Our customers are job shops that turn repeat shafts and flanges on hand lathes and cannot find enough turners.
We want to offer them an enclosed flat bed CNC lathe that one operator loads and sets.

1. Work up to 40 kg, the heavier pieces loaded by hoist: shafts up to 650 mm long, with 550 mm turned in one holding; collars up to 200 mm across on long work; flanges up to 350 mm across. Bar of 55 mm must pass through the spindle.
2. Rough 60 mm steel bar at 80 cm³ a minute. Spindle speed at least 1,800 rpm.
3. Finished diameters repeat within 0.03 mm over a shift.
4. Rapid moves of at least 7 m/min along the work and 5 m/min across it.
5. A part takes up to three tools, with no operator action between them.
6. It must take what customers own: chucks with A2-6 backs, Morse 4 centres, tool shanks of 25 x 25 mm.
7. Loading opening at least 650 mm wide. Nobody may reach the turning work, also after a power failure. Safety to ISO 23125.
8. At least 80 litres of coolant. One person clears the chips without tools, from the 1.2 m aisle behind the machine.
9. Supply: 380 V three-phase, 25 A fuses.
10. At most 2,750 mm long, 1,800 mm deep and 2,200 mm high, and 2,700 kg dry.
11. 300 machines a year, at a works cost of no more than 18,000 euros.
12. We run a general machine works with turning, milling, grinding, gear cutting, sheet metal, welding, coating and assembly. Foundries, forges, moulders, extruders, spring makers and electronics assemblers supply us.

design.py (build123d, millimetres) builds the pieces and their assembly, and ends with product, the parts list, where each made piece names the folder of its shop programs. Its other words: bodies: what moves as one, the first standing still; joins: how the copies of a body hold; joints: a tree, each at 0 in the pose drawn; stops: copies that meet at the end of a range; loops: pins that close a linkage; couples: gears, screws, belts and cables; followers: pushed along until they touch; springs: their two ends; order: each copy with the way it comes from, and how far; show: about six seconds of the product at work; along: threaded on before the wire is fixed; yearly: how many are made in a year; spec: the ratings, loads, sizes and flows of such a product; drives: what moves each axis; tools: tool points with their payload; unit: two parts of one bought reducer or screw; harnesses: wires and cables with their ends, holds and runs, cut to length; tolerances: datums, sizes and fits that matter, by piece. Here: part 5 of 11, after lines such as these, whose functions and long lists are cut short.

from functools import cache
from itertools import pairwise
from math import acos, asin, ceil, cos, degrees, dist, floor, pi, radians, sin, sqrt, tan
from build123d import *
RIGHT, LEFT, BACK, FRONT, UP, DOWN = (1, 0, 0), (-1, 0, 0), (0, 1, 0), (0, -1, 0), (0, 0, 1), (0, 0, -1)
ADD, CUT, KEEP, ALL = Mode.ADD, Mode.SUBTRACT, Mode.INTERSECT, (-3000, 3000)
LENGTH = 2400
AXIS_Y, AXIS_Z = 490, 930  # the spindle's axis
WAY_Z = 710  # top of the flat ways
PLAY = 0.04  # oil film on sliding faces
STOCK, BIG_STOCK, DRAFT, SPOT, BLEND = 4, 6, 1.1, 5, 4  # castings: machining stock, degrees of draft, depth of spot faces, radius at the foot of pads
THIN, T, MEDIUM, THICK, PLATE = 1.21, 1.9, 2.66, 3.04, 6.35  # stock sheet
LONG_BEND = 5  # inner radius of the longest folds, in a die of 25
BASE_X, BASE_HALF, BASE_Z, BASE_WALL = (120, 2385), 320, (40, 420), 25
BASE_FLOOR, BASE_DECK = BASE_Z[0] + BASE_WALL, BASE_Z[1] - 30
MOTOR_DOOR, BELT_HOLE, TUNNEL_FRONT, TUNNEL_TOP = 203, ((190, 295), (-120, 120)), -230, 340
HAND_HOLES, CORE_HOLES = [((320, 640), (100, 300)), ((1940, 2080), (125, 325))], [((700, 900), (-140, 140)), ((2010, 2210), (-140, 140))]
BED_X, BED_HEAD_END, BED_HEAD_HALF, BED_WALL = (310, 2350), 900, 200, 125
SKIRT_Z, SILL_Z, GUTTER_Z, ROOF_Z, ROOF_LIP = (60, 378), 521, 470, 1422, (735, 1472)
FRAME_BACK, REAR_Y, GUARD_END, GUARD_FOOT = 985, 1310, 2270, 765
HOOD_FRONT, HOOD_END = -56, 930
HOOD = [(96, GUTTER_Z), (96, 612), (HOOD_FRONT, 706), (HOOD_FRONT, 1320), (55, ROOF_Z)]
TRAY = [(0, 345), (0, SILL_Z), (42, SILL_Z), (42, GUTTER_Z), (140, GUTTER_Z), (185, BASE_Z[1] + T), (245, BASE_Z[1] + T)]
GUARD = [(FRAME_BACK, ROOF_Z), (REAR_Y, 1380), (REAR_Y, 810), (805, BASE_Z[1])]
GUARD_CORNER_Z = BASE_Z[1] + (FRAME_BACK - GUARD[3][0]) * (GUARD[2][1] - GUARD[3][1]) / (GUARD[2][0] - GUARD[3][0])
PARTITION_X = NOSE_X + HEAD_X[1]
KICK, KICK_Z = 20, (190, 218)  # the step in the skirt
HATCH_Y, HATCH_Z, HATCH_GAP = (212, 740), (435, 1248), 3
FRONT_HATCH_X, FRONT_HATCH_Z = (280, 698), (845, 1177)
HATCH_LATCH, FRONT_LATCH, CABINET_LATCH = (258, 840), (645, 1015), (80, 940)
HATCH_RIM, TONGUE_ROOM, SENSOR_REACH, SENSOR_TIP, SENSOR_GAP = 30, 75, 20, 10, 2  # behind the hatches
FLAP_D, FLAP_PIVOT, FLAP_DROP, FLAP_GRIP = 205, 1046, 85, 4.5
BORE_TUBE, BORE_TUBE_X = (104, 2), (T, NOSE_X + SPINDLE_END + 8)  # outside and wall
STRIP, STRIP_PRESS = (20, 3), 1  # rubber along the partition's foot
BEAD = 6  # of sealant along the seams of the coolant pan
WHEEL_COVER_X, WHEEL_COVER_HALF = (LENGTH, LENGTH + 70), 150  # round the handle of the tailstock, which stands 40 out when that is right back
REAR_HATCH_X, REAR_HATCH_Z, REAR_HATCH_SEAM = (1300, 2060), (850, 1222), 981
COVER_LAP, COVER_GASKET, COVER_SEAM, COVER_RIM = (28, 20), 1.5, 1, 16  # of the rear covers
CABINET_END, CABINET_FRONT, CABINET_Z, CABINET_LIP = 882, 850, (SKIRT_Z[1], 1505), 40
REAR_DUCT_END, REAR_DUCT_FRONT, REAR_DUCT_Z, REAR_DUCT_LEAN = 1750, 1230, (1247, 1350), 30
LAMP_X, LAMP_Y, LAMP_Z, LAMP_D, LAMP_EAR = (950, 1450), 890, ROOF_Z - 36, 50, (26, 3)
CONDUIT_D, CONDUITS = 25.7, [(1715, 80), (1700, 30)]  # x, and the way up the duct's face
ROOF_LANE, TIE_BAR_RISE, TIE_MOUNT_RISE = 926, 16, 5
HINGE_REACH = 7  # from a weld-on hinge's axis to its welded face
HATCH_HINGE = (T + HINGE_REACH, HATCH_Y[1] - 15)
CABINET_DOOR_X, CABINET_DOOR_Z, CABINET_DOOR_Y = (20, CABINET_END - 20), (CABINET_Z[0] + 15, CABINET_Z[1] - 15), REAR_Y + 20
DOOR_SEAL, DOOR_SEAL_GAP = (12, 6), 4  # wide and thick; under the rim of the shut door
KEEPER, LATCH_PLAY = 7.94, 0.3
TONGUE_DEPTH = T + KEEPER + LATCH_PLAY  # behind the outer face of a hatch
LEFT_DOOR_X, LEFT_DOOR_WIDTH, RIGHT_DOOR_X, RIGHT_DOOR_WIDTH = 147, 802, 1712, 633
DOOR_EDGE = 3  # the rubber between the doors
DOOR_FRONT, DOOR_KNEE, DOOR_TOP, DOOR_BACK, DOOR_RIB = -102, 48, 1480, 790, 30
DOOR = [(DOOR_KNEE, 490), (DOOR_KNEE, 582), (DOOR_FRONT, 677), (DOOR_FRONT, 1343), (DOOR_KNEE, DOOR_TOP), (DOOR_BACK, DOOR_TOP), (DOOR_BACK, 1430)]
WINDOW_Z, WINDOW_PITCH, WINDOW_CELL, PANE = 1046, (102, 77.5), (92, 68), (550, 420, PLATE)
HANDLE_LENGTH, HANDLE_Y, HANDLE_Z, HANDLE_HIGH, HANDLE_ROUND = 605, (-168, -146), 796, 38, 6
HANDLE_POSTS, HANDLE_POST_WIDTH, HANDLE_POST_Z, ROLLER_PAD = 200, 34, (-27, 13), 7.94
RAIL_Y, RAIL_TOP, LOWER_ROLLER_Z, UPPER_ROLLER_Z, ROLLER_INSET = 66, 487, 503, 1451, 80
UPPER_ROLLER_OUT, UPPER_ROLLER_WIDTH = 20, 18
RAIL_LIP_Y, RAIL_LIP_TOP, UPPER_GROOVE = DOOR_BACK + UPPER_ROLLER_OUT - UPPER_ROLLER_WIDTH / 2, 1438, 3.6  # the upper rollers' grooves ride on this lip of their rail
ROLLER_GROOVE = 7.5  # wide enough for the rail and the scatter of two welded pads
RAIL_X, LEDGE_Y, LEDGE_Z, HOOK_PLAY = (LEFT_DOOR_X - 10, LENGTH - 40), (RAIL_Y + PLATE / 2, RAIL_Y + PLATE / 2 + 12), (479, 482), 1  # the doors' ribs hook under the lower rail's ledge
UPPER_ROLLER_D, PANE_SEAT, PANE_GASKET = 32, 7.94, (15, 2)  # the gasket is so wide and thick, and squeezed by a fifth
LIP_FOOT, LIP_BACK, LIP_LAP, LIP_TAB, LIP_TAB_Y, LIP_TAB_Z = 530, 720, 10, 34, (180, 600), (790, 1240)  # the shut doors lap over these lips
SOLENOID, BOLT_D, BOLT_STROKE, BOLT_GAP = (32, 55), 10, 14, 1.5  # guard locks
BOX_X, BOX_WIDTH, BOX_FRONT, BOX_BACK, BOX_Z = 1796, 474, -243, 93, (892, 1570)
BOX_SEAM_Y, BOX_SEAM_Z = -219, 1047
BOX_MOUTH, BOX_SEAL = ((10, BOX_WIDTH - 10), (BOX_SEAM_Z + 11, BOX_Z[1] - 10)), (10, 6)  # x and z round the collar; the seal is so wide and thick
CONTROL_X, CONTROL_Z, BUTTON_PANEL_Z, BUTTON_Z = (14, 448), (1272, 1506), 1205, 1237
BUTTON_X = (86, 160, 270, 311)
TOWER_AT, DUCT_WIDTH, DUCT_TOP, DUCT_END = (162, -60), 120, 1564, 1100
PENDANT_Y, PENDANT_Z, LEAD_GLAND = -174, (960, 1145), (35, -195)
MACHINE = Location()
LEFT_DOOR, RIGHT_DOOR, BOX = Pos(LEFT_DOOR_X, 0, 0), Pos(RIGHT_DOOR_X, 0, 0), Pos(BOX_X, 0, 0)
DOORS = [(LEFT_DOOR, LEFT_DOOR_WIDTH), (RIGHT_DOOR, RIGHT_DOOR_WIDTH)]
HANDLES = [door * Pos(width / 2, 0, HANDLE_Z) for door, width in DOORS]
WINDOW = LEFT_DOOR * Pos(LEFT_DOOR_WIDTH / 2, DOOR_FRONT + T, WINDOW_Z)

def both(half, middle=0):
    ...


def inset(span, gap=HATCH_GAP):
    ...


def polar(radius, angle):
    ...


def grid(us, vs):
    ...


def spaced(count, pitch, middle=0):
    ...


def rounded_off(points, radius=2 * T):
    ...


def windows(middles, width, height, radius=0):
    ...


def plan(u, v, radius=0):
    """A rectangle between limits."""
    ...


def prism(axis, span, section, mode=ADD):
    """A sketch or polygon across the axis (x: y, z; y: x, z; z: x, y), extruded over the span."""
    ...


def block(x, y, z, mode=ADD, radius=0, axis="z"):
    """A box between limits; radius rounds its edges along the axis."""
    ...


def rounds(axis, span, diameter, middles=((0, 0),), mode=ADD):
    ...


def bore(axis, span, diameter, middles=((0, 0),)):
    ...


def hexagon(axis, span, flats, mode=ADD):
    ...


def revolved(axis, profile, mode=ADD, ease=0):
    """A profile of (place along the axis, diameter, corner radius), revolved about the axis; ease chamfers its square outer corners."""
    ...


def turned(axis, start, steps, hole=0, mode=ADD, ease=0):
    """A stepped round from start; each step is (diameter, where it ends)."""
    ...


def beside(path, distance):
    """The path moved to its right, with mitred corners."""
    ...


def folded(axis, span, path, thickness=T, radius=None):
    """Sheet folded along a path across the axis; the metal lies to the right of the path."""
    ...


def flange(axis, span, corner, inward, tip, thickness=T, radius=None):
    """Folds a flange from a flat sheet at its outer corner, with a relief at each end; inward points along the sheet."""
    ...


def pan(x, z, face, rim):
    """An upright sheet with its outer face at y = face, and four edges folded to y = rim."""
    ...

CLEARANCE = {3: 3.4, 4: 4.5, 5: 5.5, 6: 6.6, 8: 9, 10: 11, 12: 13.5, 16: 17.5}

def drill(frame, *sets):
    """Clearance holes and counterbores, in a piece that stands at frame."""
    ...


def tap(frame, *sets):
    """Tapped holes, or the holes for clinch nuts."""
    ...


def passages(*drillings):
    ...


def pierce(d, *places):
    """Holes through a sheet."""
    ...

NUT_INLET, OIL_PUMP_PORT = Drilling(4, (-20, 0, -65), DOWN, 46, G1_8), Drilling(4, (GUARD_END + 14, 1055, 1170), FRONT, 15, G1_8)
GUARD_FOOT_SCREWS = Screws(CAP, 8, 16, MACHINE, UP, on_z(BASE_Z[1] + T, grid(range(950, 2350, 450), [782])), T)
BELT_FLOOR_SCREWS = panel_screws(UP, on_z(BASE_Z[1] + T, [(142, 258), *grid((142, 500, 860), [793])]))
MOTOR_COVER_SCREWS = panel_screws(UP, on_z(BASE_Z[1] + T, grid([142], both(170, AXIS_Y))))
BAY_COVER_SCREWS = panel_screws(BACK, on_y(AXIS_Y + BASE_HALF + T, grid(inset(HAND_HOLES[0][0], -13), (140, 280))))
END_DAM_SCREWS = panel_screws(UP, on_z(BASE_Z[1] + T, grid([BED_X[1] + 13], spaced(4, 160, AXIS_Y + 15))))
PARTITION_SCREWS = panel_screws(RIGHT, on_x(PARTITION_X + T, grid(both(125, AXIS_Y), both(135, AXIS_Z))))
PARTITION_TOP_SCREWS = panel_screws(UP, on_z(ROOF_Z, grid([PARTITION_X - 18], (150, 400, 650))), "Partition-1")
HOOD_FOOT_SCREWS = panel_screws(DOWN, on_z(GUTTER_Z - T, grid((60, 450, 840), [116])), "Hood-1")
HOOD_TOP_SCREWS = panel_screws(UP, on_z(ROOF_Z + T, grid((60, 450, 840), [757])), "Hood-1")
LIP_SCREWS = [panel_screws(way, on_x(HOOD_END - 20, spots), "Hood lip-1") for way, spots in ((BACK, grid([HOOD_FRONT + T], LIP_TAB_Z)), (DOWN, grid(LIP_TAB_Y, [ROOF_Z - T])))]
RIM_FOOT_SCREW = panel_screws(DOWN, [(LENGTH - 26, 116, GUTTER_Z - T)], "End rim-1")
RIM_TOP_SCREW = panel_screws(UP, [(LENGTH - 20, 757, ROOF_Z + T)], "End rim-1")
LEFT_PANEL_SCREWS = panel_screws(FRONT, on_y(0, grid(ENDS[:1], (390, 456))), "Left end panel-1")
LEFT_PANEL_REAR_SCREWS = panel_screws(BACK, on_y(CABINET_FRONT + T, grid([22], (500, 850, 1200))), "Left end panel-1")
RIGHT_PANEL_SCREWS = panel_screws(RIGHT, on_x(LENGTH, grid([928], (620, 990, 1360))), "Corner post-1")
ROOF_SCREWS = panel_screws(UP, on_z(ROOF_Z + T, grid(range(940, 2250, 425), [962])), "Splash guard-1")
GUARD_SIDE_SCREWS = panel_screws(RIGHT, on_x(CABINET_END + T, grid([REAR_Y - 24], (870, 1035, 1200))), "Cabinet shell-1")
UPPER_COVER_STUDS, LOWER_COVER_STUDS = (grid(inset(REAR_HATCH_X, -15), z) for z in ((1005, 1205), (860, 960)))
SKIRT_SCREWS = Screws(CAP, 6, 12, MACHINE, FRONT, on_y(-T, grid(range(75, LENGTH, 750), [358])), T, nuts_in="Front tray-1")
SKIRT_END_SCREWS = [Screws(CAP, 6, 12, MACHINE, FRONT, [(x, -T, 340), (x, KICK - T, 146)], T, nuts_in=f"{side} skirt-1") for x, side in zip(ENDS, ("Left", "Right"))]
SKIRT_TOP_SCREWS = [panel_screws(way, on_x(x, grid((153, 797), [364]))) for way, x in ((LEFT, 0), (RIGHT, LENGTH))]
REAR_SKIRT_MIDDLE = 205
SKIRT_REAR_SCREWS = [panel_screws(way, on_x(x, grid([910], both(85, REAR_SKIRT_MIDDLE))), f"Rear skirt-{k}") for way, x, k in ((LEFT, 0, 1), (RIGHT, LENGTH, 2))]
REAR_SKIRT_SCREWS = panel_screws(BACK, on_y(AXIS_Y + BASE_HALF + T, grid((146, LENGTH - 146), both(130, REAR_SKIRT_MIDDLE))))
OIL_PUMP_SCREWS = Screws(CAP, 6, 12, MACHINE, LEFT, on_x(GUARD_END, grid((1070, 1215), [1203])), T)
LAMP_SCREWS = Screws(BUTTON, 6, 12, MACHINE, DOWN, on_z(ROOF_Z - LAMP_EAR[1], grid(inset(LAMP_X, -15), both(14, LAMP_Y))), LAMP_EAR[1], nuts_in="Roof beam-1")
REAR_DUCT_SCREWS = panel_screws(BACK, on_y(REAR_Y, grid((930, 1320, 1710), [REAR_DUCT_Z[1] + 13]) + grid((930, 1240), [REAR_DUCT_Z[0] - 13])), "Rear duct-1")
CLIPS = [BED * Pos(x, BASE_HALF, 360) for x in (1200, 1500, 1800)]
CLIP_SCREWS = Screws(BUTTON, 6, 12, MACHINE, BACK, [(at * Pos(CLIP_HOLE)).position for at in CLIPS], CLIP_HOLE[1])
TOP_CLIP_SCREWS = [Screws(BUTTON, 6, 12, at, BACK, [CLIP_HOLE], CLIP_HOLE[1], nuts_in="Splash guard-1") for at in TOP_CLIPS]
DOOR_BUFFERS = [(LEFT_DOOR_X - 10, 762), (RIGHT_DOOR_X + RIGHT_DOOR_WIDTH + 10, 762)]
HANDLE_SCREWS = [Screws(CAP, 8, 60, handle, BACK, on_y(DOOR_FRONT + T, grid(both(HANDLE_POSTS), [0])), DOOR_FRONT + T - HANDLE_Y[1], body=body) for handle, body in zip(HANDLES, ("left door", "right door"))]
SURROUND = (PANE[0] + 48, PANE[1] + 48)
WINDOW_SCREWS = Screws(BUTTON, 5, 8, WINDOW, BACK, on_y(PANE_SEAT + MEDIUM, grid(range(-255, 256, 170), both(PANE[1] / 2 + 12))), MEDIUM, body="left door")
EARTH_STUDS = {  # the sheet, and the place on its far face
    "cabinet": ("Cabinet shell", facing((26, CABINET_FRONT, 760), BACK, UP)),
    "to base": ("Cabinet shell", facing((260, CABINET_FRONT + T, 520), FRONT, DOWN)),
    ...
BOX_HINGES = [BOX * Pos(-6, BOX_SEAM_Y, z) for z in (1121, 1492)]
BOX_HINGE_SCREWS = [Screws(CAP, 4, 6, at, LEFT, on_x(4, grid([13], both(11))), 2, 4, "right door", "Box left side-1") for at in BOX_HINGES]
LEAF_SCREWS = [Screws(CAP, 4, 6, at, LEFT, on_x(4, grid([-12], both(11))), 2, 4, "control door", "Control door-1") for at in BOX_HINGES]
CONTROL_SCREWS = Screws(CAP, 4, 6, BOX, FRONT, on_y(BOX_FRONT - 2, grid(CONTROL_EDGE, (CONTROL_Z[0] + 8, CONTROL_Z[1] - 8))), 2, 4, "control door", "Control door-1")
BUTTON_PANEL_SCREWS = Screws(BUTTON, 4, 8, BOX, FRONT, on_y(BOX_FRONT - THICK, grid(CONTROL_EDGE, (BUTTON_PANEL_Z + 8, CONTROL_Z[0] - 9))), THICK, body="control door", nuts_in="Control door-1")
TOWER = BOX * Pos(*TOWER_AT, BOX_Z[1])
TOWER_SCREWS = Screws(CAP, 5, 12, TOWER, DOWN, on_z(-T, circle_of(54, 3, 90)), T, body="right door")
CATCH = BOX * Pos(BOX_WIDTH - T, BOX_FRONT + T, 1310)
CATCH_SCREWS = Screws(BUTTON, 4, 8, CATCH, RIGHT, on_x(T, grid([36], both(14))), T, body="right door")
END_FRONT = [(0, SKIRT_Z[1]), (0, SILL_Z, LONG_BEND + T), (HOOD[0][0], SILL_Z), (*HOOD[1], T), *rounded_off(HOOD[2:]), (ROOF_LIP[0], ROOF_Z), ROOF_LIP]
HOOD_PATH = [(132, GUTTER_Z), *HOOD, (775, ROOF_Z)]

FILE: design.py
def make_hood():
    with BuildPart() as part:
        folded("x", (T, HOOD_END), HOOD_PATH)
        block(FRONT_HATCH_X, (HOOD_FRONT, HOOD_FRONT + T), FRONT_HATCH_Z, CUT, 5, "y")
        bore("z", (ROOF_Z - T, ROOF_Z), 6.6, DOOR_BUFFERS[:1])
        drill(MACHINE, PARTITION_TOP_SCREWS, *LIP_SCREWS)
        tap(MACHINE, HOOD_FOOT_SCREWS, HOOD_TOP_SCREWS)
    return part.part


def make_end_rim():
    with BuildPart() as part:
        folded("x", (LENGTH - 58, LENGTH - T), HOOD_PATH)
        bore("z", (ROOF_Z - T, ROOF_Z), 6.6, DOOR_BUFFERS[1:])
        tap(MACHINE, RIM_FOOT_SCREW, RIM_TOP_SCREW)
    return part.part


def door_lip(x, under):
    """A plate that stands on the hood's section, and ends so far under the door's skin."""
    skin = [(DOOR_KNEE, LIP_FOOT), *DOOR[1:5], (LIP_BACK - DOOR_RIB, DOOR_TOP)]
    prism("x", (x, x + T), [*rounded_off(beside(skin, under)), (LIP_BACK, ROOF_Z), *rounded_off(HOOD[:1:-1]), (*HOOD[1], T), (HOOD[0][0], LIP_FOOT)])


def make_hood_lip():
    """With the rib of the shut left door it makes a labyrinth against chips and coolant"""
    with BuildPart() as part:
        door_lip(HOOD_END - T, DOOR_RIB - LIP_LAP)
        for y, z in zip(LIP_TAB_Y, LIP_TAB_Z):
            flange("y", both(LIP_TAB / 2, y), (HOOD_END, ROOF_Z), (0, 1), (HOOD_END - LIP_TAB, ROOF_Z))
            flange("z", both(LIP_TAB / 2, z), (HOOD_END, HOOD_FRONT), (0, -1), (HOOD_END - LIP_TAB, HOOD_FRONT))
        tap(MACHINE, *LIP_SCREWS)
    return part.part


def make_door_jamb():
    """Closes the gap between the right door's rib and the end rim, and leaves the door's buffer room to give"""
    with BuildPart() as part:
        door_lip(RIGHT_DOOR_X + RIGHT_DOOR_WIDTH + HATCH_GAP, DOOR_RIB - 2 * LIP_LAP)
    return part.part


def make_left_end_panel():
    with BuildPart() as part:
        prism("x", (0, T), END_FRONT + [(CABINET_FRONT, ROOF_LIP[1]), (CABINET_FRONT, SKIRT_Z[1])])
        flange("z", (SKIRT_Z[1], 470), (0, T), (0, 1), (35, T))
        flange("z", (SKIRT_Z[1], ROOF_Z - 10), (0, CABINET_FRONT), (0, -1), (38, CABINET_FRONT))
        block((0, T), HATCH_Y, HATCH_Z, CUT, 5, "x")
        tap(MACHINE, LEFT_PANEL_SCREWS, LEFT_PANEL_REAR_SCREWS)
    return part.part


def make_right_end_panel():
    """Closed, but for the hole into the wheel cover"""
    span = (LENGTH - T, LENGTH)
    with BuildPart() as part:
        prism("x", span, END_FRONT + [(FRAME_BACK, ROOF_LIP[1]), (FRAME_BACK, SKIRT_Z[1])])
        block(span, both(WHEEL_COVER_HALF, AXIS_Y), inset(both(WHEEL_COVER_HALF, AXIS_Z), T), CUT, 5, "x")
        drill(MACHINE, RIGHT_PANEL_SCREWS)
    return part.part


def make_wheel_cover():
    """Encloses the handle of the drawn-back tailstock; its floor is flush with the panel's hole, and drains through it"""
    (start, face), (low, high) = WHEEL_COVER_X, both(WHEEL_COVER_HALF, AXIS_Z)
    with BuildPart() as part:
        folded("y", both(WHEEL_COVER_HALF, AXIS_Y), [(start, high), (face, high), (face, low), (start, low)])
    return part.part


@cache
def make_wheel_cover_end():
    (start, face), (low, high) = WHEEL_COVER_X, both(WHEEL_COVER_HALF, AXIS_Z)
    with BuildPart() as part:
        prism("y", (0, T), [(start, low), (face, low, 2 * T), (face, high, 2 * T), (start, high)])
    return part.part


def make_partition():
    """Parts the work area from the belt room"""
    span, top, foot = (PARTITION_X, PARTITION_X + T), ROOF_Z - T, BASE_Z[1] + 4
    front = beside([(96, 480), *HOOD[1:], (775, ROOF_Z)], T + 1.5)[:-1]
    with BuildPart() as part:
        prism("x", span, [(190, foot), (138, 480), *front, (CABINET_FRONT - 1, top - 1.5), (CABINET_FRONT - 1, foot)])
        flange("y", (100, 700), (span[1], top), (0, -1), (PARTITION_X - 35, top))
        block(span, both(BED_HEAD_HALF + 8, AXIS_Y), (foot, WAY_Z + 2), CUT)
        bore("x", span, 213, [(AXIS_Y, AXIS_Z)])
        drill(MACHINE, PARTITION_SCREWS)
        tap(MACHINE, PARTITION_TOP_SCREWS)
    return part.part


def make_partition_seal(side):
    """Glued along the partition's foot, before (-1) or behind (1) the bed; its edge presses on bed and deck, and on the tray"""
    deck = BASE_Z[1]
    bed = [(AXIS_Y + side * (BED_HEAD_HALF + 5 - (z - deck + BIG_STOCK) * tan(radians(DRAFT))), z) for z in (WAY_Z, deck)]
    path = [*bed, (GUARD_FOOT, deck)] if side > 0 else [*bed, (TRAY[-2][0] + T, deck), TRAY[-3]]
    with BuildPart() as part:
        prism("x", (0, STRIP[1]), beside(path, side * STRIP_PRESS) + beside(path, side * (STRIP_PRESS - STRIP[0]))[::-1])
        block(ALL, (0, TRAY[-1][0]), (0, deck + T - STRIP_PRESS), CUT)
    return part.part


DAM_START, GUTTER_BRIM = BED_X[1] + 2, (TRAY[3][0], SILL_Z - 10)


def make_end_dam():
    """Welded to the right end panel and screwed on the deck, it carries the pan's floor over the base's end, flush with tray and guard floor"""
    foot = BASE_Z[1] + T
    with BuildPart() as part:
        folded("y", inset((TRAY[-1][0], GUARD_FOOT), 0.2), [(DAM_START, foot), (LENGTH - 2 * T, foot), (LENGTH - 2 * T, foot + 45)])
        drill(MACHINE, END_DAM_SCREWS)
    return part.part


def bead(span, path, radii):
    """Sealant on a sheet's upper face, along a path from front to rear; radii: of that face at its bends, negative where it is hollow."""
    lower, upper = ([(*p, r and abs(r + rise)) for p, r in zip(beside(path, -rise), (0, *radii, 0))] for rise in (0, BEAD / 2))
    prism("x", span, lower + upper[::-1])


def make_pan_sealant():
    """One run: down the right end panel from the gutter and from the guard floor, round the deck along the three sheets' edges, and up the cabinet's side"""
    deck, end, hollow = BASE_Z[1], LENGTH - T, -LONG_BEND
    foot, knee, top = beside([(GUARD_FOOT, deck), GUARD[3], GUARD[2]], -T)
    corner = beside([GUARD[3], (FRAME_BACK, GUARD_CORNER_Z)], -T)[1]
    start, edges = PARTITION_X + T + STRIP[1], (TRAY[-1][0], GUARD_FOOT)
    with BuildPart() as part:
        bead((end - BEAD, end), [GUTTER_BRIM, *TRAY[3:6], knee, corner], (hollow, LONG_BEND + T, hollow, hollow))
        for y in edges:
            block((start, end), both(BEAD, y), (deck + T, deck + T + BEAD / 2))
        block((BED_X[1], BED_X[1] + BEAD), edges, (deck + T, deck + T + BEAD / 2))
        for x, y in (((start, DAM_START), (edges[0], edges[0] + BEAD)), ((start, DAM_START), (edges[1] - BEAD, edges[1])), ((BED_X[1], DAM_START), edges)):
            block(x, y, (deck, deck + T))
        bead((PARTITION_X + T, CABINET_END + BEAD), [foot, knee, top], (hollow,))
        block((0, CABINET_END), (CABINET_FRONT, REAR_Y), CABINET_Z, CUT)
        add(make_end_dam(), mode=CUT)
    return part.part


def make_gutter_sealant():
    """In the nook under the fold of the hood's foot, across that foot's end, and across the gutter at the left end panel"""
    face, bend = HOOD[0][0], 2 * T
    with BuildPart() as part:
        prism("x", (T, HOOD_END), [(face - 1, GUTTER_Z), (face + T, GUTTER_Z), (face + T, GUTTER_Z + 3), (face - 0.4, GUTTER_Z + 3)])
        bore("x", ALL, 2 * bend, [(face + bend, GUTTER_Z + bend)])
        block((HOOD_END, HOOD_END + BEAD), (face - 1, TRAY[4][0] - T), (GUTTER_Z, GUTTER_Z + BEAD))
        bead((T, T + BEAD), [GUTTER_BRIM, TRAY[3], HOOD[0]], (-LONG_BEND,))
    return part.part


BAY_CONDUIT = (425, 250)  # where the main motor's conduit passes the cover


def make_bay_cover():
    """Shuts the motor bay's rear hand hole"""
    (x, z), span = HAND_HOLES[0], (AXIS_Y + BASE_HALF, AXIS_Y + BASE_HALF + T)
    with BuildPart() as part:
        block(inset(x, -24), span, inset(z, -10), radius=5, axis="y")
        prism("y", span, windows(grid(spaced(3, 100, sum(x) / 2), range(125, 210, 20)), 80, 8, 4), CUT)
        block(both(CONDUIT_D / 2 + 6, BAY_CONDUIT[0]), span, (BAY_CONDUIT[1] - CONDUIT_D / 2 - 6, ALL[1]), CUT, CONDUIT_D / 2, "y")
        drill(MACHINE, BAY_COVER_SCREWS)
    return part.part


def make_belt_floor():
    """Shuts the belt room from below, beside and behind the base"""
    deck, (front, back), rear = BASE_Z[1], both(MOTOR_DOOR + 19, AXIS_Y), CABINET_FRONT - 3
    with BuildPart() as part:
        prism("z", (deck, deck + T), [(3, TRAY[-1][0] + 2), (160, TRAY[-1][0] + 2, 3), (160, front, 3), (BASE_X[0] - 7, front, 3), (BASE_X[0] - 7, back, 3), (160, back, 3), (160, 780, 10), (PARTITION_X, 780, 3), (PARTITION_X, rear, 3), (3, rear)])
        flange("y", (front, HATCH_HINGE[1] - 20), (3, deck + T), (1, 0), (3, deck - 16))
        block((0, HATCH_HINGE[0] + 9), both(9, HATCH_HINGE[1]), (deck, deck + T), CUT, 2)
        drill(MACHINE, BELT_FLOOR_SCREWS)
    return part.part


def make_motor_cover():
    """Hangs before the pulley, in the base's open end"""
    face, top = BASE_X[0] - 5, BASE_Z[1] + T
    with BuildPart() as part:
        folded("y", both(MOTOR_DOOR + 17, AXIS_Y), [(face, BASE_FLOOR - 10), (face, top), (160, top)])
        prism("x", (face, face + T), windows(grid(range(AXIS_Y - 150, AXIS_Y + 151, 100), range(100, 370, 24)), 80, 8, 4), CUT)
        drill(MACHINE, MOTOR_COVER_SCREWS)
    return part.part


@cache
def make_tie_mount():
    with BuildPart() as part:
        block(both(14), both(14), (0, 2), radius=2)
        block(both(6), both(4), (0, TIE_MOUNT_RISE))
        block(both(2.5), both(4), (2, 3.6), CUT)
    return part.part


def earth_holes(frame, sheet):
    pierce(5, *(frame.inverse() * at for host, at in EARTH_STUDS.values() if host == sheet))


def hatch_rims(axis, face, width, height, latch):
    """Folds a hatch's edges inward, clear of its hinges and of the tongue; its width runs along the axis."""
    (free, hinged), (low, high) = sorted(width, key=lambda edge: abs(edge - latch[0])), inset(height, 10)
    way, turn = 1 if free < hinged else -1, 1 if axis == "x" else -1
    for z, inward in zip(height, (1, -1)):
        flange(axis, sorted((free + 10 * way, hinged - 45 * way)), (face, z), (0, inward), (face + HATCH_RIM, z))
    for edge, inward, span in ((free, way, (low, latch[1] - TONGUE_ROOM)), (free, way, (latch[1] + TONGUE_ROOM, high)), (hinged, -way, inset(height, 65))):
        flange("z", span, (edge, face)[::turn], (inward, 0)[::turn], (edge, face + HATCH_RIM)[::turn])


def make_end_hatch():
    with BuildPart() as part:
        block((0, T), inset(HATCH_Y), inset(HATCH_Z), radius=3, axis="x")
        hatch_rims("y", 0, inset(HATCH_Y), inset(HATCH_Z), HATCH_LATCH)
        bore("x", (0, T), 90, [(AXIS_Y, AXIS_Z)])  # long bars pass here
        bore("x", (0, T), 6.1, [(AXIS_Y, FLAP_PIVOT)])
        bore("x", (0, T), 22.5, [HATCH_LATCH])
        prism("x", (0, T), windows(grid(range(490, 720, 55), range(485, 690, 49)), 26, 7, 3.5), CUT)
    return part.part


def make_bore_tube():
    """Leads from the hatch's hole over the spindle's end, so that no hand reaches the belts"""
    with BuildPart() as part:
        turned("x", BORE_TUBE_X[0], [(BORE_TUBE[0], BORE_TUBE_X[1])], BORE_TUBE[0] - 2 * BORE_TUBE[1])
    return part.part


def make_bore_flap():
    with BuildPart() as part:
        rounds("x", (-T, 0), FLAP_D, [(0, -FLAP_DROP)])
        bore("x", (-T, 0), 6.3)
    return part.part


def make_rivet():
    with BuildPart() as part:
        revolved("z", [(-FLAP_GRIP - 3.6, 0), (-FLAP_GRIP - 3.6, 10.5, 3.5), (-FLAP_GRIP, 10.5), (-FLAP_GRIP, 6), (0, 6), (0, 10.5), (3.6, 10.5, 3.5), (3.6, 0)])
    return part.part


def make_front_hatch():
    span = (HOOD_FRONT, HOOD_FRONT + T)
    with BuildPart() as part:
        block(inset(FRONT_HATCH_X), span, inset(FRONT_HATCH_Z), radius=3, axis="y")
        hatch_rims("x", HOOD_FRONT, inset(FRONT_HATCH_X), inset(FRONT_HATCH_Z), FRONT_LATCH)
        bore("y", span, 22.5, [FRONT_LATCH])
    return part.part


@cache
def make_hinge_half(pin):
    """Weld-on hinge along z, its welded face toward +x; the half with the pin is the upper one."""
    span = (0.05, 35) if pin else (-35, -0.05)
    with BuildPart() as part:
        rounds("z", span, 12)
        block((0, HINGE_REACH), both(6), (2, 35) if pin else (-35, -2))
        if pin:
            rounds("z", (-20, 1), 6)
        else:
            bore("z", (-21, 0), 6.1)
    return part.part


@cache
def make_latch_housing():
    """Quarter-turn latch; z points out of the door, x is upright."""
    with BuildPart() as part:
        block(both(43), both(14), (0, 3), radius=6)
        rounds("z", (-9, 0), 22)
        bore("z", (-9, 3), 12.1)
    return part.part


@cache
def make_latch_handle():
    with BuildPart() as part:
        block((-38, 14), both(9), (3.05, 10), radius=5)
        rounds("z", (-TONGUE_DEPTH, 4), 12)
        block(both(4), both(4), (-TONGUE_DEPTH - THICK, 0))
        bore("z", (-TONGUE_DEPTH - THICK, 0), 5)
        bore("z", (9.5, 10), 12)
        block(both(4), both(1), (4, 10), CUT)  # for the key
    return part.part


@cache
def make_latch_tongue():
    with BuildPart() as part:
        block(both(10), (-12, 68), (-THICK, 0), radius=5)
        block(both(4.1), both(4.1), (-THICK, 0), CUT)
    return part.part


def make_cabinet_tongue():
    crank = CABINET_DOOR_Y - REAR_Y + T - TONGUE_DEPTH
    with BuildPart() as part:
        folded("x", both(10), [(-12, 0), (16, 0), (32, -crank), (56, -crank)], THICK)
        folded("y", (38, 56), [(0, -crank), (20, -crank), (34, -crank - 14 * tan(radians(15)))], THICK)  # its ramp draws the door onto the seal
        block(both(4.1), both(4.1), (-THICK, 0), CUT)
    return part.part


@cache
def make_latch_keeper():
    """The hatch shuts against its face, and the tongue turns behind it."""
    with BuildPart() as part:
        block(both(20), (36, 70), (-T - KEEPER, -T), radius=2)
    return part.part


GUARD_SLOPE = (Vector(GUARD[2]) - Vector(GUARD[3])).get_angle(Vector(RIGHT))


def on_guard_floor(x, up):
    """A place on the upper face of the sloping floor."""
    return Pos(x, *GUARD[3]) * Rot(GUARD_SLOPE, 0, 0) * Pos(0, up, T)


OIL_BULKHEAD, COOLANT_BULKHEAD = on_guard_floor(1560, 110), on_guard_floor(1600, 55)


def make_splash_guard():
    """Bulges rearward for the cross servo; its lower lip laps over the floor."""
    knee = Vector(GUARD[2]) + (0, T / cos(radians(GUARD_SLOPE)))
    with BuildPart() as part:
        folded("x", (CABINET_END, GUARD_END), [(940, ROOF_Z), *GUARD[:2], tuple(knee)[:2], tuple(knee - polar(35, GUARD_SLOPE))[:2]], T, LONG_BEND)
        flange("z", (835, 1220), (CABINET_END, REAR_Y), (1, 0), (CABINET_END, REAR_Y - 40))
        block(REAR_HATCH_X, (REAR_Y - T, REAR_Y), REAR_HATCH_Z, CUT, 6, "y")
        bore("y", (REAR_Y - T, REAR_Y), 5, UPPER_COVER_STUDS + LOWER_COVER_STUDS)
        drill(MACHINE, GUARD_SIDE_SCREWS, REAR_DUCT_SCREWS)
        tap(MACHINE, ROOF_SCREWS, *TOP_CLIP_SCREWS)
    return part.part


def make_guard_floor():
    """Slopes into the base, and runs on to the right end"""
    corner, square = Vector(FRAME_BACK, GUARD_CORNER_Z), Vector(polar(20, GUARD_SLOPE + 90))
    with BuildPart() as part:
        folded("x", (CABINET_END, LENGTH - T), [*GUARD[2:], (GUARD_FOOT, BASE_Z[1])], T, LONG_BEND)
        prism("x", (GUARD_END, LENGTH), [tuple(corner + square)[:2], tuple(corner - square)[:2], (1400, 560), (1400, 1500), (900, 1500)], CUT)
        pierce(16.5, OIL_BULKHEAD)
        pierce(22.5, COOLANT_BULKHEAD)
        drill(MACHINE, GUARD_FOOT_SCREWS)
    return part.part


def make_guard_end():
    with BuildPart() as part:
        prism("x", (GUARD_END, GUARD_END + T), [GUARD[0], (*GUARD[1], LONG_BEND + T), GUARD[2], (FRAME_BACK, GUARD_CORNER_Z)])
        drill(MACHINE, OIL_PUMP_SCREWS)
    return part.part


def make_corner_post():
    with BuildPart() as part:
        folded("z", (GUARD_CORNER_Z + 5, ROOF_Z), [(LENGTH - T, 948), (LENGTH - T, 905), (2360, 905), (2360, FRAME_BACK), (GUARD_END + T, FRAME_BACK)])
        tap(MACHINE, RIGHT_PANEL_SCREWS)
    return part.part


def rear_cover(way, studs):
    """way: 1 above the seam, -1 below it; a fold stiffens the edge there."""
    face, seam, span = REAR_Y + COVER_GASKET, REAR_HATCH_SEAM + way * COVER_SEAM / 2, inset(REAR_HATCH_X, -COVER_LAP[0])
    folded("x", span, [(face + COVER_RIM, seam), (face, seam), (face, REAR_HATCH_Z[way > 0] + way * COVER_LAP[1])][::way])
    bore("y", (face, face + T), CLEARANCE[5], studs)


def make_upper_rear_cover():
    with BuildPart() as part:
        rear_cover(1, UPPER_COVER_STUDS)
    return part.part


def make_lower_rear_cover():
    with BuildPart() as part:
        rear_cover(-1, LOWER_COVER_STUDS)
    return part.part


def make_cover_gasket():
    """Under both rear covers, which squeeze it by a sixth"""
    span = (REAR_Y, REAR_Y + 1.2 * COVER_GASKET)
    with BuildPart() as part:
        block(inset(REAR_HATCH_X, -COVER_LAP[0]), span, inset(REAR_HATCH_Z, -COVER_LAP[1]), radius=4, axis="y")
        block(REAR_HATCH_X, span, REAR_HATCH_Z, CUT, 6, "y")
        bore("y", span, CLEARANCE[5], UPPER_COVER_STUDS + LOWER_COVER_STUDS)
    return part.part


def make_seam_seal():
    """Between the folds of the rear covers, drawn as they squeeze it"""
    with BuildPart() as part:
        block(inset(REAR_HATCH_X, -COVER_LAP[0]), both(5, REAR_Y + COVER_GASKET + COVER_RIM - 6), both(COVER_SEAM / 2, REAR_HATCH_SEAM))
    return part.part


def make_front_skirt():
    with BuildPart() as part:
        folded("x", (0, LENGTH), [(KICK + 20, SKIRT_Z[0]), (KICK - T, SKIRT_Z[0]), (KICK - T, KICK_Z[0]), (-T, KICK_Z[1]), (-T, SKIRT_Z[1] - 4)], T, LONG_BEND)
        drill(MACHINE, SKIRT_SCREWS, *SKIRT_END_SCREWS)
    return part.part


def end_skirt(k):
    """k: 0 at the left end, 1 at the right."""
    face, way, low = LENGTH * k, 1 - 2 * k, SKIRT_Z[0] + LONG_BEND + T
    prism("x", (face, face + way * T), [(0, SKIRT_Z[1]), (0, KICK_Z[1] + 3), (KICK, KICK_Z[0] + 3), (KICK, low), (FRAME_BACK, low), (FRAME_BACK, SKIRT_Z[1])])
    flange("z", (KICK_Z[1] + 8, SKIRT_Z[1]), (face, 0), (0, 1), (face + way * 35, 0))
    flange("z", (low, KICK_Z[0] - 6), (face, KICK), (0, 1), (face + way * 35, KICK))
    drill(MACHINE, SKIRT_TOP_SCREWS[k], SKIRT_REAR_SCREWS[k])
    tap(MACHINE, SKIRT_END_SCREWS[k])


def make_left_skirt():
    """Staggered slots let the main motor breathe."""
    slots = [(150 + 44 * (row % 2 == 0) + 88 * k, 98 + 23.5 * row) for row in range(11) for k in range(8 + row % 2)]
    with BuildPart() as part:
        end_skirt(0)
        prism("x", (0, T), windows(slots, 60, 8, 4), CUT)
    return part.part


def make_right_skirt():
    with BuildPart() as part:
        end_skirt(1)
    return part.part


@cache
def make_rear_skirt():
    base = AXIS_Y + BASE_HALF + T
    with BuildPart() as part:
        folded("z", both(141, REAR_SKIRT_MIDDLE), [(T, 892), (T, FRAME_BACK), (125, FRAME_BACK), (125, base), (158, base)])
        drill(MACHINE, REAR_SKIRT_SCREWS)
        tap(MACHINE, SKIRT_REAR_SCREWS[0])
    return part.part


@cache
def make_skirt_cleat():
    with BuildPart() as part:
        block((0, THICK), (120, 830), (350, 400), radius=3, axis="x")
        tap(Pos(T, 0, 0), SKIRT_TOP_SCREWS[0])
    return part.part


def make_work_lamp():
    """A sealed tube between two end caps, whose ears are screwed under the roof"""
    width = both(LAMP_D / 2 + 2, LAMP_Y)
    with BuildPart() as part:
        rounds("x", LAMP_X, LAMP_D, [(LAMP_Y, LAMP_Z)])
        for x, out in zip(LAMP_X, both(LAMP_EAR[0])):
            prism("x", (x, x - out), [*grid(width, [ROOF_Z]), *rounded_off(grid(width[::-1], [LAMP_Z - LAMP_D / 2 - 2]), LAMP_D / 2)])
            block((x, x + out), width, (ROOF_Z - LAMP_EAR[1], ROOF_Z))
        drill(MACHINE, LAMP_SCREWS)
    return part.part


DUCT_GLANDS = [Pos(x, REAR_DUCT_FRONT, REAR_DUCT_Z[0]) * Rot(90 + REAR_DUCT_LEAN, 0, 0) * Pos(0, up, 0) for x, up in CONDUITS]
REAR_DUCT = [(REAR_Y - 2 * T, REAR_DUCT_Z[0]), *((REAR_DUCT_FRONT - (z - REAR_DUCT_Z[0]) * tan(radians(REAR_DUCT_LEAN)), z) for z in REAR_DUCT_Z), (REAR_Y - 2 * T, REAR_DUCT_Z[1])]
DUCT_FLANGE_X, DUCT_MOUTH = CABINET_END + DOOR_SEAL_GAP, ((REAR_DUCT_FRONT, REAR_Y - 2 * T), REAR_DUCT_Z)
DUCT_WINDOW = [inset(span, DOOR_SEAL[0]) for span in DUCT_MOUTH]


def make_rear_duct():
    """Takes the carriage's cables from the cabinet to the right half of its travel"""
    (low, high), wall = REAR_DUCT_Z, REAR_Y - 2 * T
    with BuildPart() as part:
        folded("x", (DUCT_FLANGE_X + T, REAR_DUCT_END), [(wall, low - 24), *REAR_DUCT, (wall, high + 24)])
        pierce(32.5, *DUCT_GLANDS)
        pierce(6, *(Pos(x, wall - 15, low) for x in (930, 1500)))  # drains
        tap(MACHINE, REAR_DUCT_SCREWS)
    return part.part


def make_duct_flange():
    """Closes the rear duct toward the cabinet, but for the cables' window"""
    with BuildPart() as part:
        prism("x", (DUCT_FLANGE_X, DUCT_FLANGE_X + T), rounded_off(REAR_DUCT))
        block(ALL, *DUCT_WINDOW, CUT, 15, "x")
    return part.part


def make_duct_seal():
    """A foam frame round that window, drawn as the cabinet's wall squeezes it by a third"""
    with BuildPart() as part:
        block((CABINET_END, DUCT_FLANGE_X), *DUCT_MOUTH)
        block(ALL, *DUCT_WINDOW, CUT)
    return part.part


def make_rear_duct_end():
    with BuildPart() as part:
        prism("x", (REAR_DUCT_END, REAR_DUCT_END + T), rounded_off(REAR_DUCT))
    return part.part


CLIP_RISE = CONDUIT_D / 2 + 2


@cache
def make_conduit_clip():
    with BuildPart() as part:
        block(both(8), (0, 1.5), (-6, 34))
        rounds("x", both(8), CONDUIT_D + 3, [(CLIP_RISE, 0)])
        bore("x", both(8), CONDUIT_D, [(CLIP_RISE, 0)])
        drill(CLIPS[0], CLIP_SCREWS)
    return part.part


def make_oil_pump():
    wall = GUARD_END + T
    with BuildPart() as part:
        block((wall, wall + 115), (1055, 1230), (1150, 1240), radius=6)
        block((wall + 5, wall + 110), (1065, 1220), (1010, 1150), radius=15)
        rounds("z", (1240, 1255), 40, [(wall + 60, 1190)])
        passages(OIL_PUMP_PORT)
        tap(MACHINE, OIL_PUMP_SCREWS)
    return part.part


@cache
def make_door_sensor():
    """M12 x 1; it sees the right upper roller of a shut door, or the upper rim of a shut hatch"""
    with BuildPart() as part:
        rounds("z", (-40, SENSOR_TIP), 12)
        hexagon("z", (-4, 0), 17)
    return part.part


@cache
def make_sensor_bracket():
    """Welded to the wall above a hatch"""
    with BuildPart() as part:
        folded("y", both(20), [(-14, MEDIUM), (SENSOR_REACH, MEDIUM), (SENSOR_REACH, -30)], MEDIUM)
        bore("z", (0, MEDIUM), 12.3)  # sensor bracket M12
    return part.part


BOLT_COLLAR, SOLENOID_NOSE = (-40, -34), MEDIUM + 6


@cache
def make_guard_lock():
    """Tubular, with a nose of M16 x 1.5: a spring shoots the bolt, the coil or a key draws it back, and a contact reports it shot"""
    d, length = SOLENOID
    with BuildPart() as part:
        turned("z", -length, [(d, 0), (16, SOLENOID_NOSE)], ease=0.5)
        turned("z", BOLT_COLLAR[0], [(BOLT_D + 4.1, BOLT_COLLAR[1] + BOLT_STROKE), (BOLT_D + 0.1, SOLENOID_NOSE)], mode=CUT)
    return part.part


@cache
def make_lock_bolt():
    """While the spindle turns, it stands in the way of the door's left upper roller"""
    with BuildPart() as part:
        turned("z", BOLT_COLLAR[0], [(BOLT_D + 4, BOLT_COLLAR[1]), (BOLT_D, SOLENOID_NOSE)], ease=0.5)
    return part.part


@cache
def make_gland(thread, hole, height):
    """A cable or conduit gland, its thread toward -z."""
    with BuildPart() as part:
        hexagon("z", (0, 5), thread * 1.25)
        revolved("z", [(-9, 0), (-9, thread), (5, thread), (5, thread * 1.25), (height, thread * 1.25, 3), (height, 0)])
        bore("z", (-9, height), hole)
    return part.part


DECK_SEAL_D, CONDUIT_SEAT = 13.8, 10  # over both cables of the Z servo; where the conduit ends


def make_deck_gland():
    """Takes the conduit from below; its rubber insert closes round the cables and keeps the coolant out"""
    with BuildPart() as part:
        add(make_gland(32, DECK_SEAL_D, 25))
        bore("z", (ALL[0], CONDUIT_SEAT), CONDUIT_D)
    return part.part


# ---------------------------------------------------------------- sliding doors
def roller_xs(width):
    return ROLLER_INSET, width - ROLLER_INSET


def door_panel(k):
    door, width = DOORS[k]
    folded("x", (MEDIUM, width - MEDIUM), DOOR)
    bore("y", (DOOR_BACK - T, DOOR_BACK), 8.2, grid(roller_xs(width), [UPPER_ROLLER_Z]))
    drill(door, HANDLE_SCREWS[k])


def make_left_door():
    middle, span = LEFT_DOOR_WIDTH / 2, (DOOR_FRONT, DOOR_FRONT + T)
    with BuildPart() as part:
        door_panel(0)
        prism("y", span, windows([(middle + WINDOW_PITCH[0] * i, WINDOW_Z + WINDOW_PITCH[1] * k) for i, k in grid(range(-2, 3), range(-2, 3))], *WINDOW_CELL, 10), CUT)
    return part.part


def make_right_door():
    with BuildPart() as part:
        door_panel(1)
        earth_holes(RIGHT_DOOR, "Right door")
    return part.part


@cache
def make_door_rib():
    """Closes each edge of a door. The hook at its rear meets the buffer and catches behind the roof's lip; the toe at its foot runs under the rail's ledge."""
    hook, foot, sole, throat, heel = ROOF_LIP[0] + 8, DOOR[0][1], GUTTER_Z + HOOK_PLAY, LEDGE_Y[1] + HOOK_PLAY, HOOD[0][0] - 2
    toe = [(DOOR_KNEE + DOOR_RIB, foot + 28), (heel, foot + 12), (heel, sole), *grid([LEDGE_Y[0] + 2], (sole, LEDGE_Z[0] - HOOK_PLAY)), (throat, LEDGE_Z[0] - HOOK_PLAY), (throat, foot)]
    rear = [(DOOR_BACK, 1432), (hook, 1432), (hook, ROOF_LIP[1] + 2), (hook - 14, ROOF_LIP[1] + 2), (hook - 14, DOOR_TOP - DOOR_RIB)]
    with BuildPart() as part:
        prism("x", (0, MEDIUM), [DOOR[0], (*DOOR[1], T), *rounded_off(DOOR[2:6]), *rear, *beside(DOOR[:6], DOOR_RIB)[4:0:-1], *toe])
    return part.part


def make_door_edge():
    """A rubber strip on the left door's leading rib"""
    path = [(DOOR_KNEE, DOOR[0][1] + 5), *DOOR[1:5], (LIP_BACK, DOOR_TOP)]
    with BuildPart() as part:
        prism("x", (0, DOOR_EDGE), beside(path, 5) + beside(path, DOOR_RIB - 5)[::-1])
    return part.part


@cache
def make_roller_pad():
    with BuildPart() as part:
        block(both(25), both(12), (0, ROLLER_PAD), radius=3)
        bore("z", (0, ROLLER_PAD), 8)
    return part.part

@cache
def make_lower_roller():
    """Grooved, on an M8 stud."""
    groove, root = RAIL_Y - DOOR_KNEE - T - ROLLER_PAD, 2 * (LOWER_ROLLER_Z - RAIL_TOP - PLAY)
    near, far = both(ROLLER_GROOVE / 2, groove)
    with BuildPart() as part:
        turned("z", -7.5, [(8, 0), (14, 1.5), (40, near), (root, far), (40, groove + 7)])
        hexagon("z", (groove + 3, groove + 7), 5, CUT)
    return part.part


@cache
def make_upper_roller():
    """Grooved, on an M8 stud"""
    near, far = both(UPPER_GROOVE / 2, RAIL_LIP_Y - DOOR_BACK)
    root = 2 * (UPPER_ROLLER_Z - RAIL_LIP_TOP - PLAY)
    with BuildPart() as part:
        turned("z", -12, [(8, 0), (14, UPPER_ROLLER_OUT - UPPER_ROLLER_WIDTH), (UPPER_ROLLER_D, near), (root, far), (UPPER_ROLLER_D, UPPER_ROLLER_OUT)])
    return part.part


def make_window_pane():
    with BuildPart() as part:
        prism("y", (0, PANE[2]), windows([(0, 0)], *PANE[:2], 10))
    return part.part


def make_window_gasket():
    """Between the door's grid and the pane"""
    wide, thick = PANE_GASKET
    with BuildPart() as part:
        prism("y", (0, thick), windows([(0, 0)], *PANE[:2], 10))
        prism("y", (0, thick), windows([(0, 0)], PANE[0] - 2 * wide, PANE[1] - 2 * wide, 5), CUT)
    return part.part


def make_window_surround():
    """Welded to the door round the pane"""
    with BuildPart() as part:
        prism("y", (0, PANE_SEAT), windows([(0, 0)], *SURROUND, 15))
        prism("y", (0, PANE_SEAT), windows([(0, 0)], PANE[0] + 0.6, PANE[1] + 0.6, 10), CUT)
        tap(WINDOW, WINDOW_SCREWS)
    return part.part


def make_window_frame():
    with BuildPart() as part:
        prism("y", (0, MEDIUM), windows([(0, 0)], *SURROUND, 15))
        prism("y", (0, MEDIUM), windows([(0, 0)], PANE[0] - 40, PANE[1] - 36, 10), CUT)
        drill(WINDOW * Pos(0, PANE_SEAT, 0), WINDOW_SCREWS)
    return part.part


@cache
def make_handle_bar():
    with BuildPart() as part:
        block(both(HANDLE_LENGTH / 2), HANDLE_Y, both(HANDLE_HIGH / 2), radius=HANDLE_ROUND, axis="x")
        tap(HANDLES[0], HANDLE_SCREWS[0])
    return part.part


@cache
def make_handle_post():
    span = (HANDLE_Y[1], DOOR_FRONT)
    with BuildPart() as part:
        block(both(HANDLE_POST_WIDTH / 2), span, HANDLE_POST_Z, radius=3, axis="y")
        bore("y", span, CLEARANCE[8])
    return part.part


# ---------------------------------------------------------------- control box
POCKET_X, POCKET_Z, POCKET_BACK = (86, 440), (921, 1018), -112
ANTENNA_AT = (-122, 1527)


def box_side(x):
    seam = BOX_SEAM_Y + 1
    prism("x", (x, x + T), [(BOX_FRONT, BOX_Z[0], 2 * T), (BOX_FRONT, BOX_SEAM_Z - 1), (seam, BOX_SEAM_Z - 1), (seam, BOX_Z[1]), (BOX_BACK, BOX_Z[1], 2 * T), (BOX_BACK, DOOR_TOP), DOOR[4], DOOR[3], (DOOR_FRONT, BOX_Z[0])])


def make_box_left_side():
    with BuildPart() as part:
        box_side(0)
        bore("x", (0, T), 12.3, [ANTENNA_AT])
        tap(BOX, *BOX_HINGE_SCREWS)
    return part.part


def make_box_right_side():
    with BuildPart() as part:
        box_side(BOX_WIDTH - T)
        drill(BOX, CATCH_SCREWS)
    return part.part


def make_box_top():
    with BuildPart() as part:
        folded("x", (T, BOX_WIDTH - T), [(BOX_SEAM_Y + 1, BOX_Z[1]), (BOX_BACK, BOX_Z[1]), (BOX_BACK, DOOR_TOP)])
        block((15, DUCT_WIDTH - 15), (BOX_BACK - T, BOX_BACK), (DOOR_TOP + 12, DUCT_TOP - 16), CUT, 10, "y")
        bore("z", (BOX_Z[1] - T, BOX_Z[1]), 20, [TOWER_AT])
        drill(BOX, TOWER_SCREWS)
    return part.part


def make_box_chin():
    with BuildPart() as part:
        folded("x", (T, BOX_WIDTH - T), [(DOOR_FRONT, BOX_Z[0]), (BOX_FRONT, BOX_Z[0]), (BOX_FRONT, BOX_SEAM_Z - 1)])
        block(POCKET_X, (BOX_FRONT, BOX_FRONT + T), POCKET_Z, CUT, 16, "y")
        bore("z", (BOX_Z[0], BOX_Z[0] + T), 16.3, [LEAD_GLAND])
    return part.part


def make_box_frame():
    """Welded into the box's mouth; its foot closes the chin under the door"""
    face, foot = BOX_SEAM_Y + 1, BOX_SEAM_Z - 1
    with BuildPart() as part:
        folded("x", (T, BOX_WIDTH - T), [(BOX_FRONT + T, foot), (face, foot), (face, BOX_Z[1] - T)])
        block(BOX_MOUTH[0], (face, face + T), BOX_MOUTH[1], CUT)
    return part.part


@cache
def make_box_collar():
    """Two make a rim that stands into the door and presses on its seal; what drips through the seam runs off round it"""
    wide, high = ((span[1] - span[0]) / 2 for span in BOX_MOUTH)
    with BuildPart() as part:
        folded("y", (BOX_FRONT + T + DOOR_SEAL_GAP, BOX_SEAM_Y + 1 + T), [(-wide, T - high), (-wide, high), (wide, high)])
    return part.part


def make_box_seal():
    """A foam frame in the door; the collar squeezes it by a third"""
    wide, span = BOX_SEAL[0], (BOX_FRONT + T, BOX_FRONT + T + BOX_SEAL[1])
    with BuildPart() as part:
        for gap, mode in zip(both(wide / 2, T / 2), (ADD, CUT)):
            block(inset(BOX_MOUTH[0], gap), span, inset(BOX_MOUTH[1], gap), mode)
    return part.part


def make_pocket_liner():
    mouth, (left, right) = BOX_FRONT + T, inset(POCKET_X, -3)
    with BuildPart() as part:
        folded("z", inset(POCKET_Z, -1), [(left, mouth), (left, POCKET_BACK), (right, POCKET_BACK), (right, mouth)])
    return part.part


@cache
def make_pocket_end():
    with BuildPart() as part:
        block(inset(POCKET_X, -3), (BOX_FRONT + T, POCKET_BACK), (0, T))
    return part.part


def make_control_door():
    span = (BOX_FRONT, BOX_FRONT + T)
    with BuildPart() as part:
        pan((0, BOX_WIDTH), (BOX_SEAM_Z + 1, BOX_Z[1]), BOX_FRONT, BOX_SEAM_Y - 1)
        block(inset(CONTROL_X, 15), span, inset(CONTROL_Z, 12), CUT, 3, "y")
        block(inset((BUTTON_X[0], BUTTON_X[-1]), -30), span, both(22, BUTTON_Z), CUT, 3, "y")
        earth_holes(BOX, "Control door")
        tap(BOX, CONTROL_SCREWS, BUTTON_PANEL_SCREWS, *LEAF_SCREWS)
    return part.part


def make_button_panel():
    span = (BOX_FRONT - THICK, BOX_FRONT)
    with BuildPart() as part:
        block(CONTROL_X, span, (BUTTON_PANEL_Z, CONTROL_Z[0] - 1), radius=3, axis="y")
        bore("y", span, 22.5, grid(BUTTON_X, [BUTTON_Z]))  # 22 hole
        drill(BOX, BUTTON_PANEL_SCREWS)
    return part.part


SCREEN = ((44, 215), (1356, 1474))
KEY_FIELDS = [((238, 424), (1358, 1466)), ((44, 424), (1287, 1346))]
KEY_GROUPS = [  # x, z, columns and rows
    [((242, 350), (1380, 1463), 6, 5), ((355, 421), (1380, 1463), 4, 5), ((242, 421), (1360, 1377), 8, 1)],
    [((48, 236), (1330, 1344), 8, 1), ((48, 236), (1289, 1326), 10, 2), ((243, 311), (1289, 1344), 3, 3), ((318, 394), (1289, 1344), 4, 3), ((398, 422), (1289, 1344), 1, 2)],
]
BEZEL = BOX_FRONT - 6


def make_controller():
    with BuildPart() as part:
        block(CONTROL_X, (BEZEL, BOX_FRONT), CONTROL_Z, radius=4, axis="y")
        block(inset(CONTROL_X, 16), (BOX_FRONT, BOX_FRONT + 70), inset(CONTROL_Z, 13), radius=4, axis="y")
        for x, z in (SCREEN, *KEY_FIELDS):
            block(x, (BEZEL, BEZEL + 2), z, CUT)
        block((388, 420), (BEZEL, BEZEL + 5), (1470, 1486), CUT, 3, "y")  # USB socket
        rounds("y", (BEZEL - 2, BEZEL), 20, [(227, 1476)])
        drill(BOX, CONTROL_SCREWS)
    return part.part


def make_screen():
    with BuildPart() as part:
        block(SCREEN[0], (BEZEL + 1, BEZEL + 2), SCREEN[1])
    return part.part


def make_keypad(field):
    with BuildPart() as part:
        prism("y", (BEZEL + 0.5, BEZEL + 2), plan(*KEY_FIELDS[field]))
        for x, z, columns, rows in KEY_GROUPS[field]:
            wide, high = (x[1] - x[0]) / columns, (z[1] - z[0]) / rows
            prism("y", (BEZEL - 1, BEZEL + 0.5), windows(grid(spaced(columns, wide, sum(x) / 2), spaced(rows, high, sum(z) / 2)), wide - 4, high - 4))
    return part.part


@cache
def make_push_button(head, height):
    """22 device; z points out of the panel."""
    with BuildPart() as part:
        revolved("z", [(-45, 0), (-45, 20), (-14, 20), (-14, 22), (0, 22), (0, 29), (7, 29), (7, 20), (height - 8, 20), (height - 8, head), (height, head, 4), (height, 0)])
    return part.part


@cache
def make_box_hinge_leaf(side):
    """side: 1 on the box, with the outer knuckles and the pin; -1 on the door."""
    with BuildPart() as part:
        block((0, 6), (side * 6.2, side * 21), both(20), radius=2, axis="x")
        for z in ([(-20, -8), (8, 20)] if side > 0 else [both(7.9)]):
            rounds("z", z, 11.6)
            block((0, 5.8), (0, side * 9), z)
        if side > 0:
            rounds("z", both(20), 5)
        else:
            bore("z", both(20), 5.1)
        drill(BOX_HINGES[0], BOX_HINGE_SCREWS[0] if side > 0 else LEAF_SCREWS[0])
    return part.part


def make_magnet_catch():
    with BuildPart() as part:
        block((-34, -16), (0, 46), both(22))
        block((-34, 0), (26, 46), both(22))
        tap(CATCH, CATCH_SCREWS)
    return part.part


def make_signal_tower():
    with BuildPart() as part:
        revolved("z", [(0, 0), (0, 74), (95, 76, 300), (215, 98, 150), (272, 74), (280, 100), (316, 112), (322, 66), (368, 4), (368, 0)])
        tap(TOWER, TOWER_SCREWS)
    return part.part
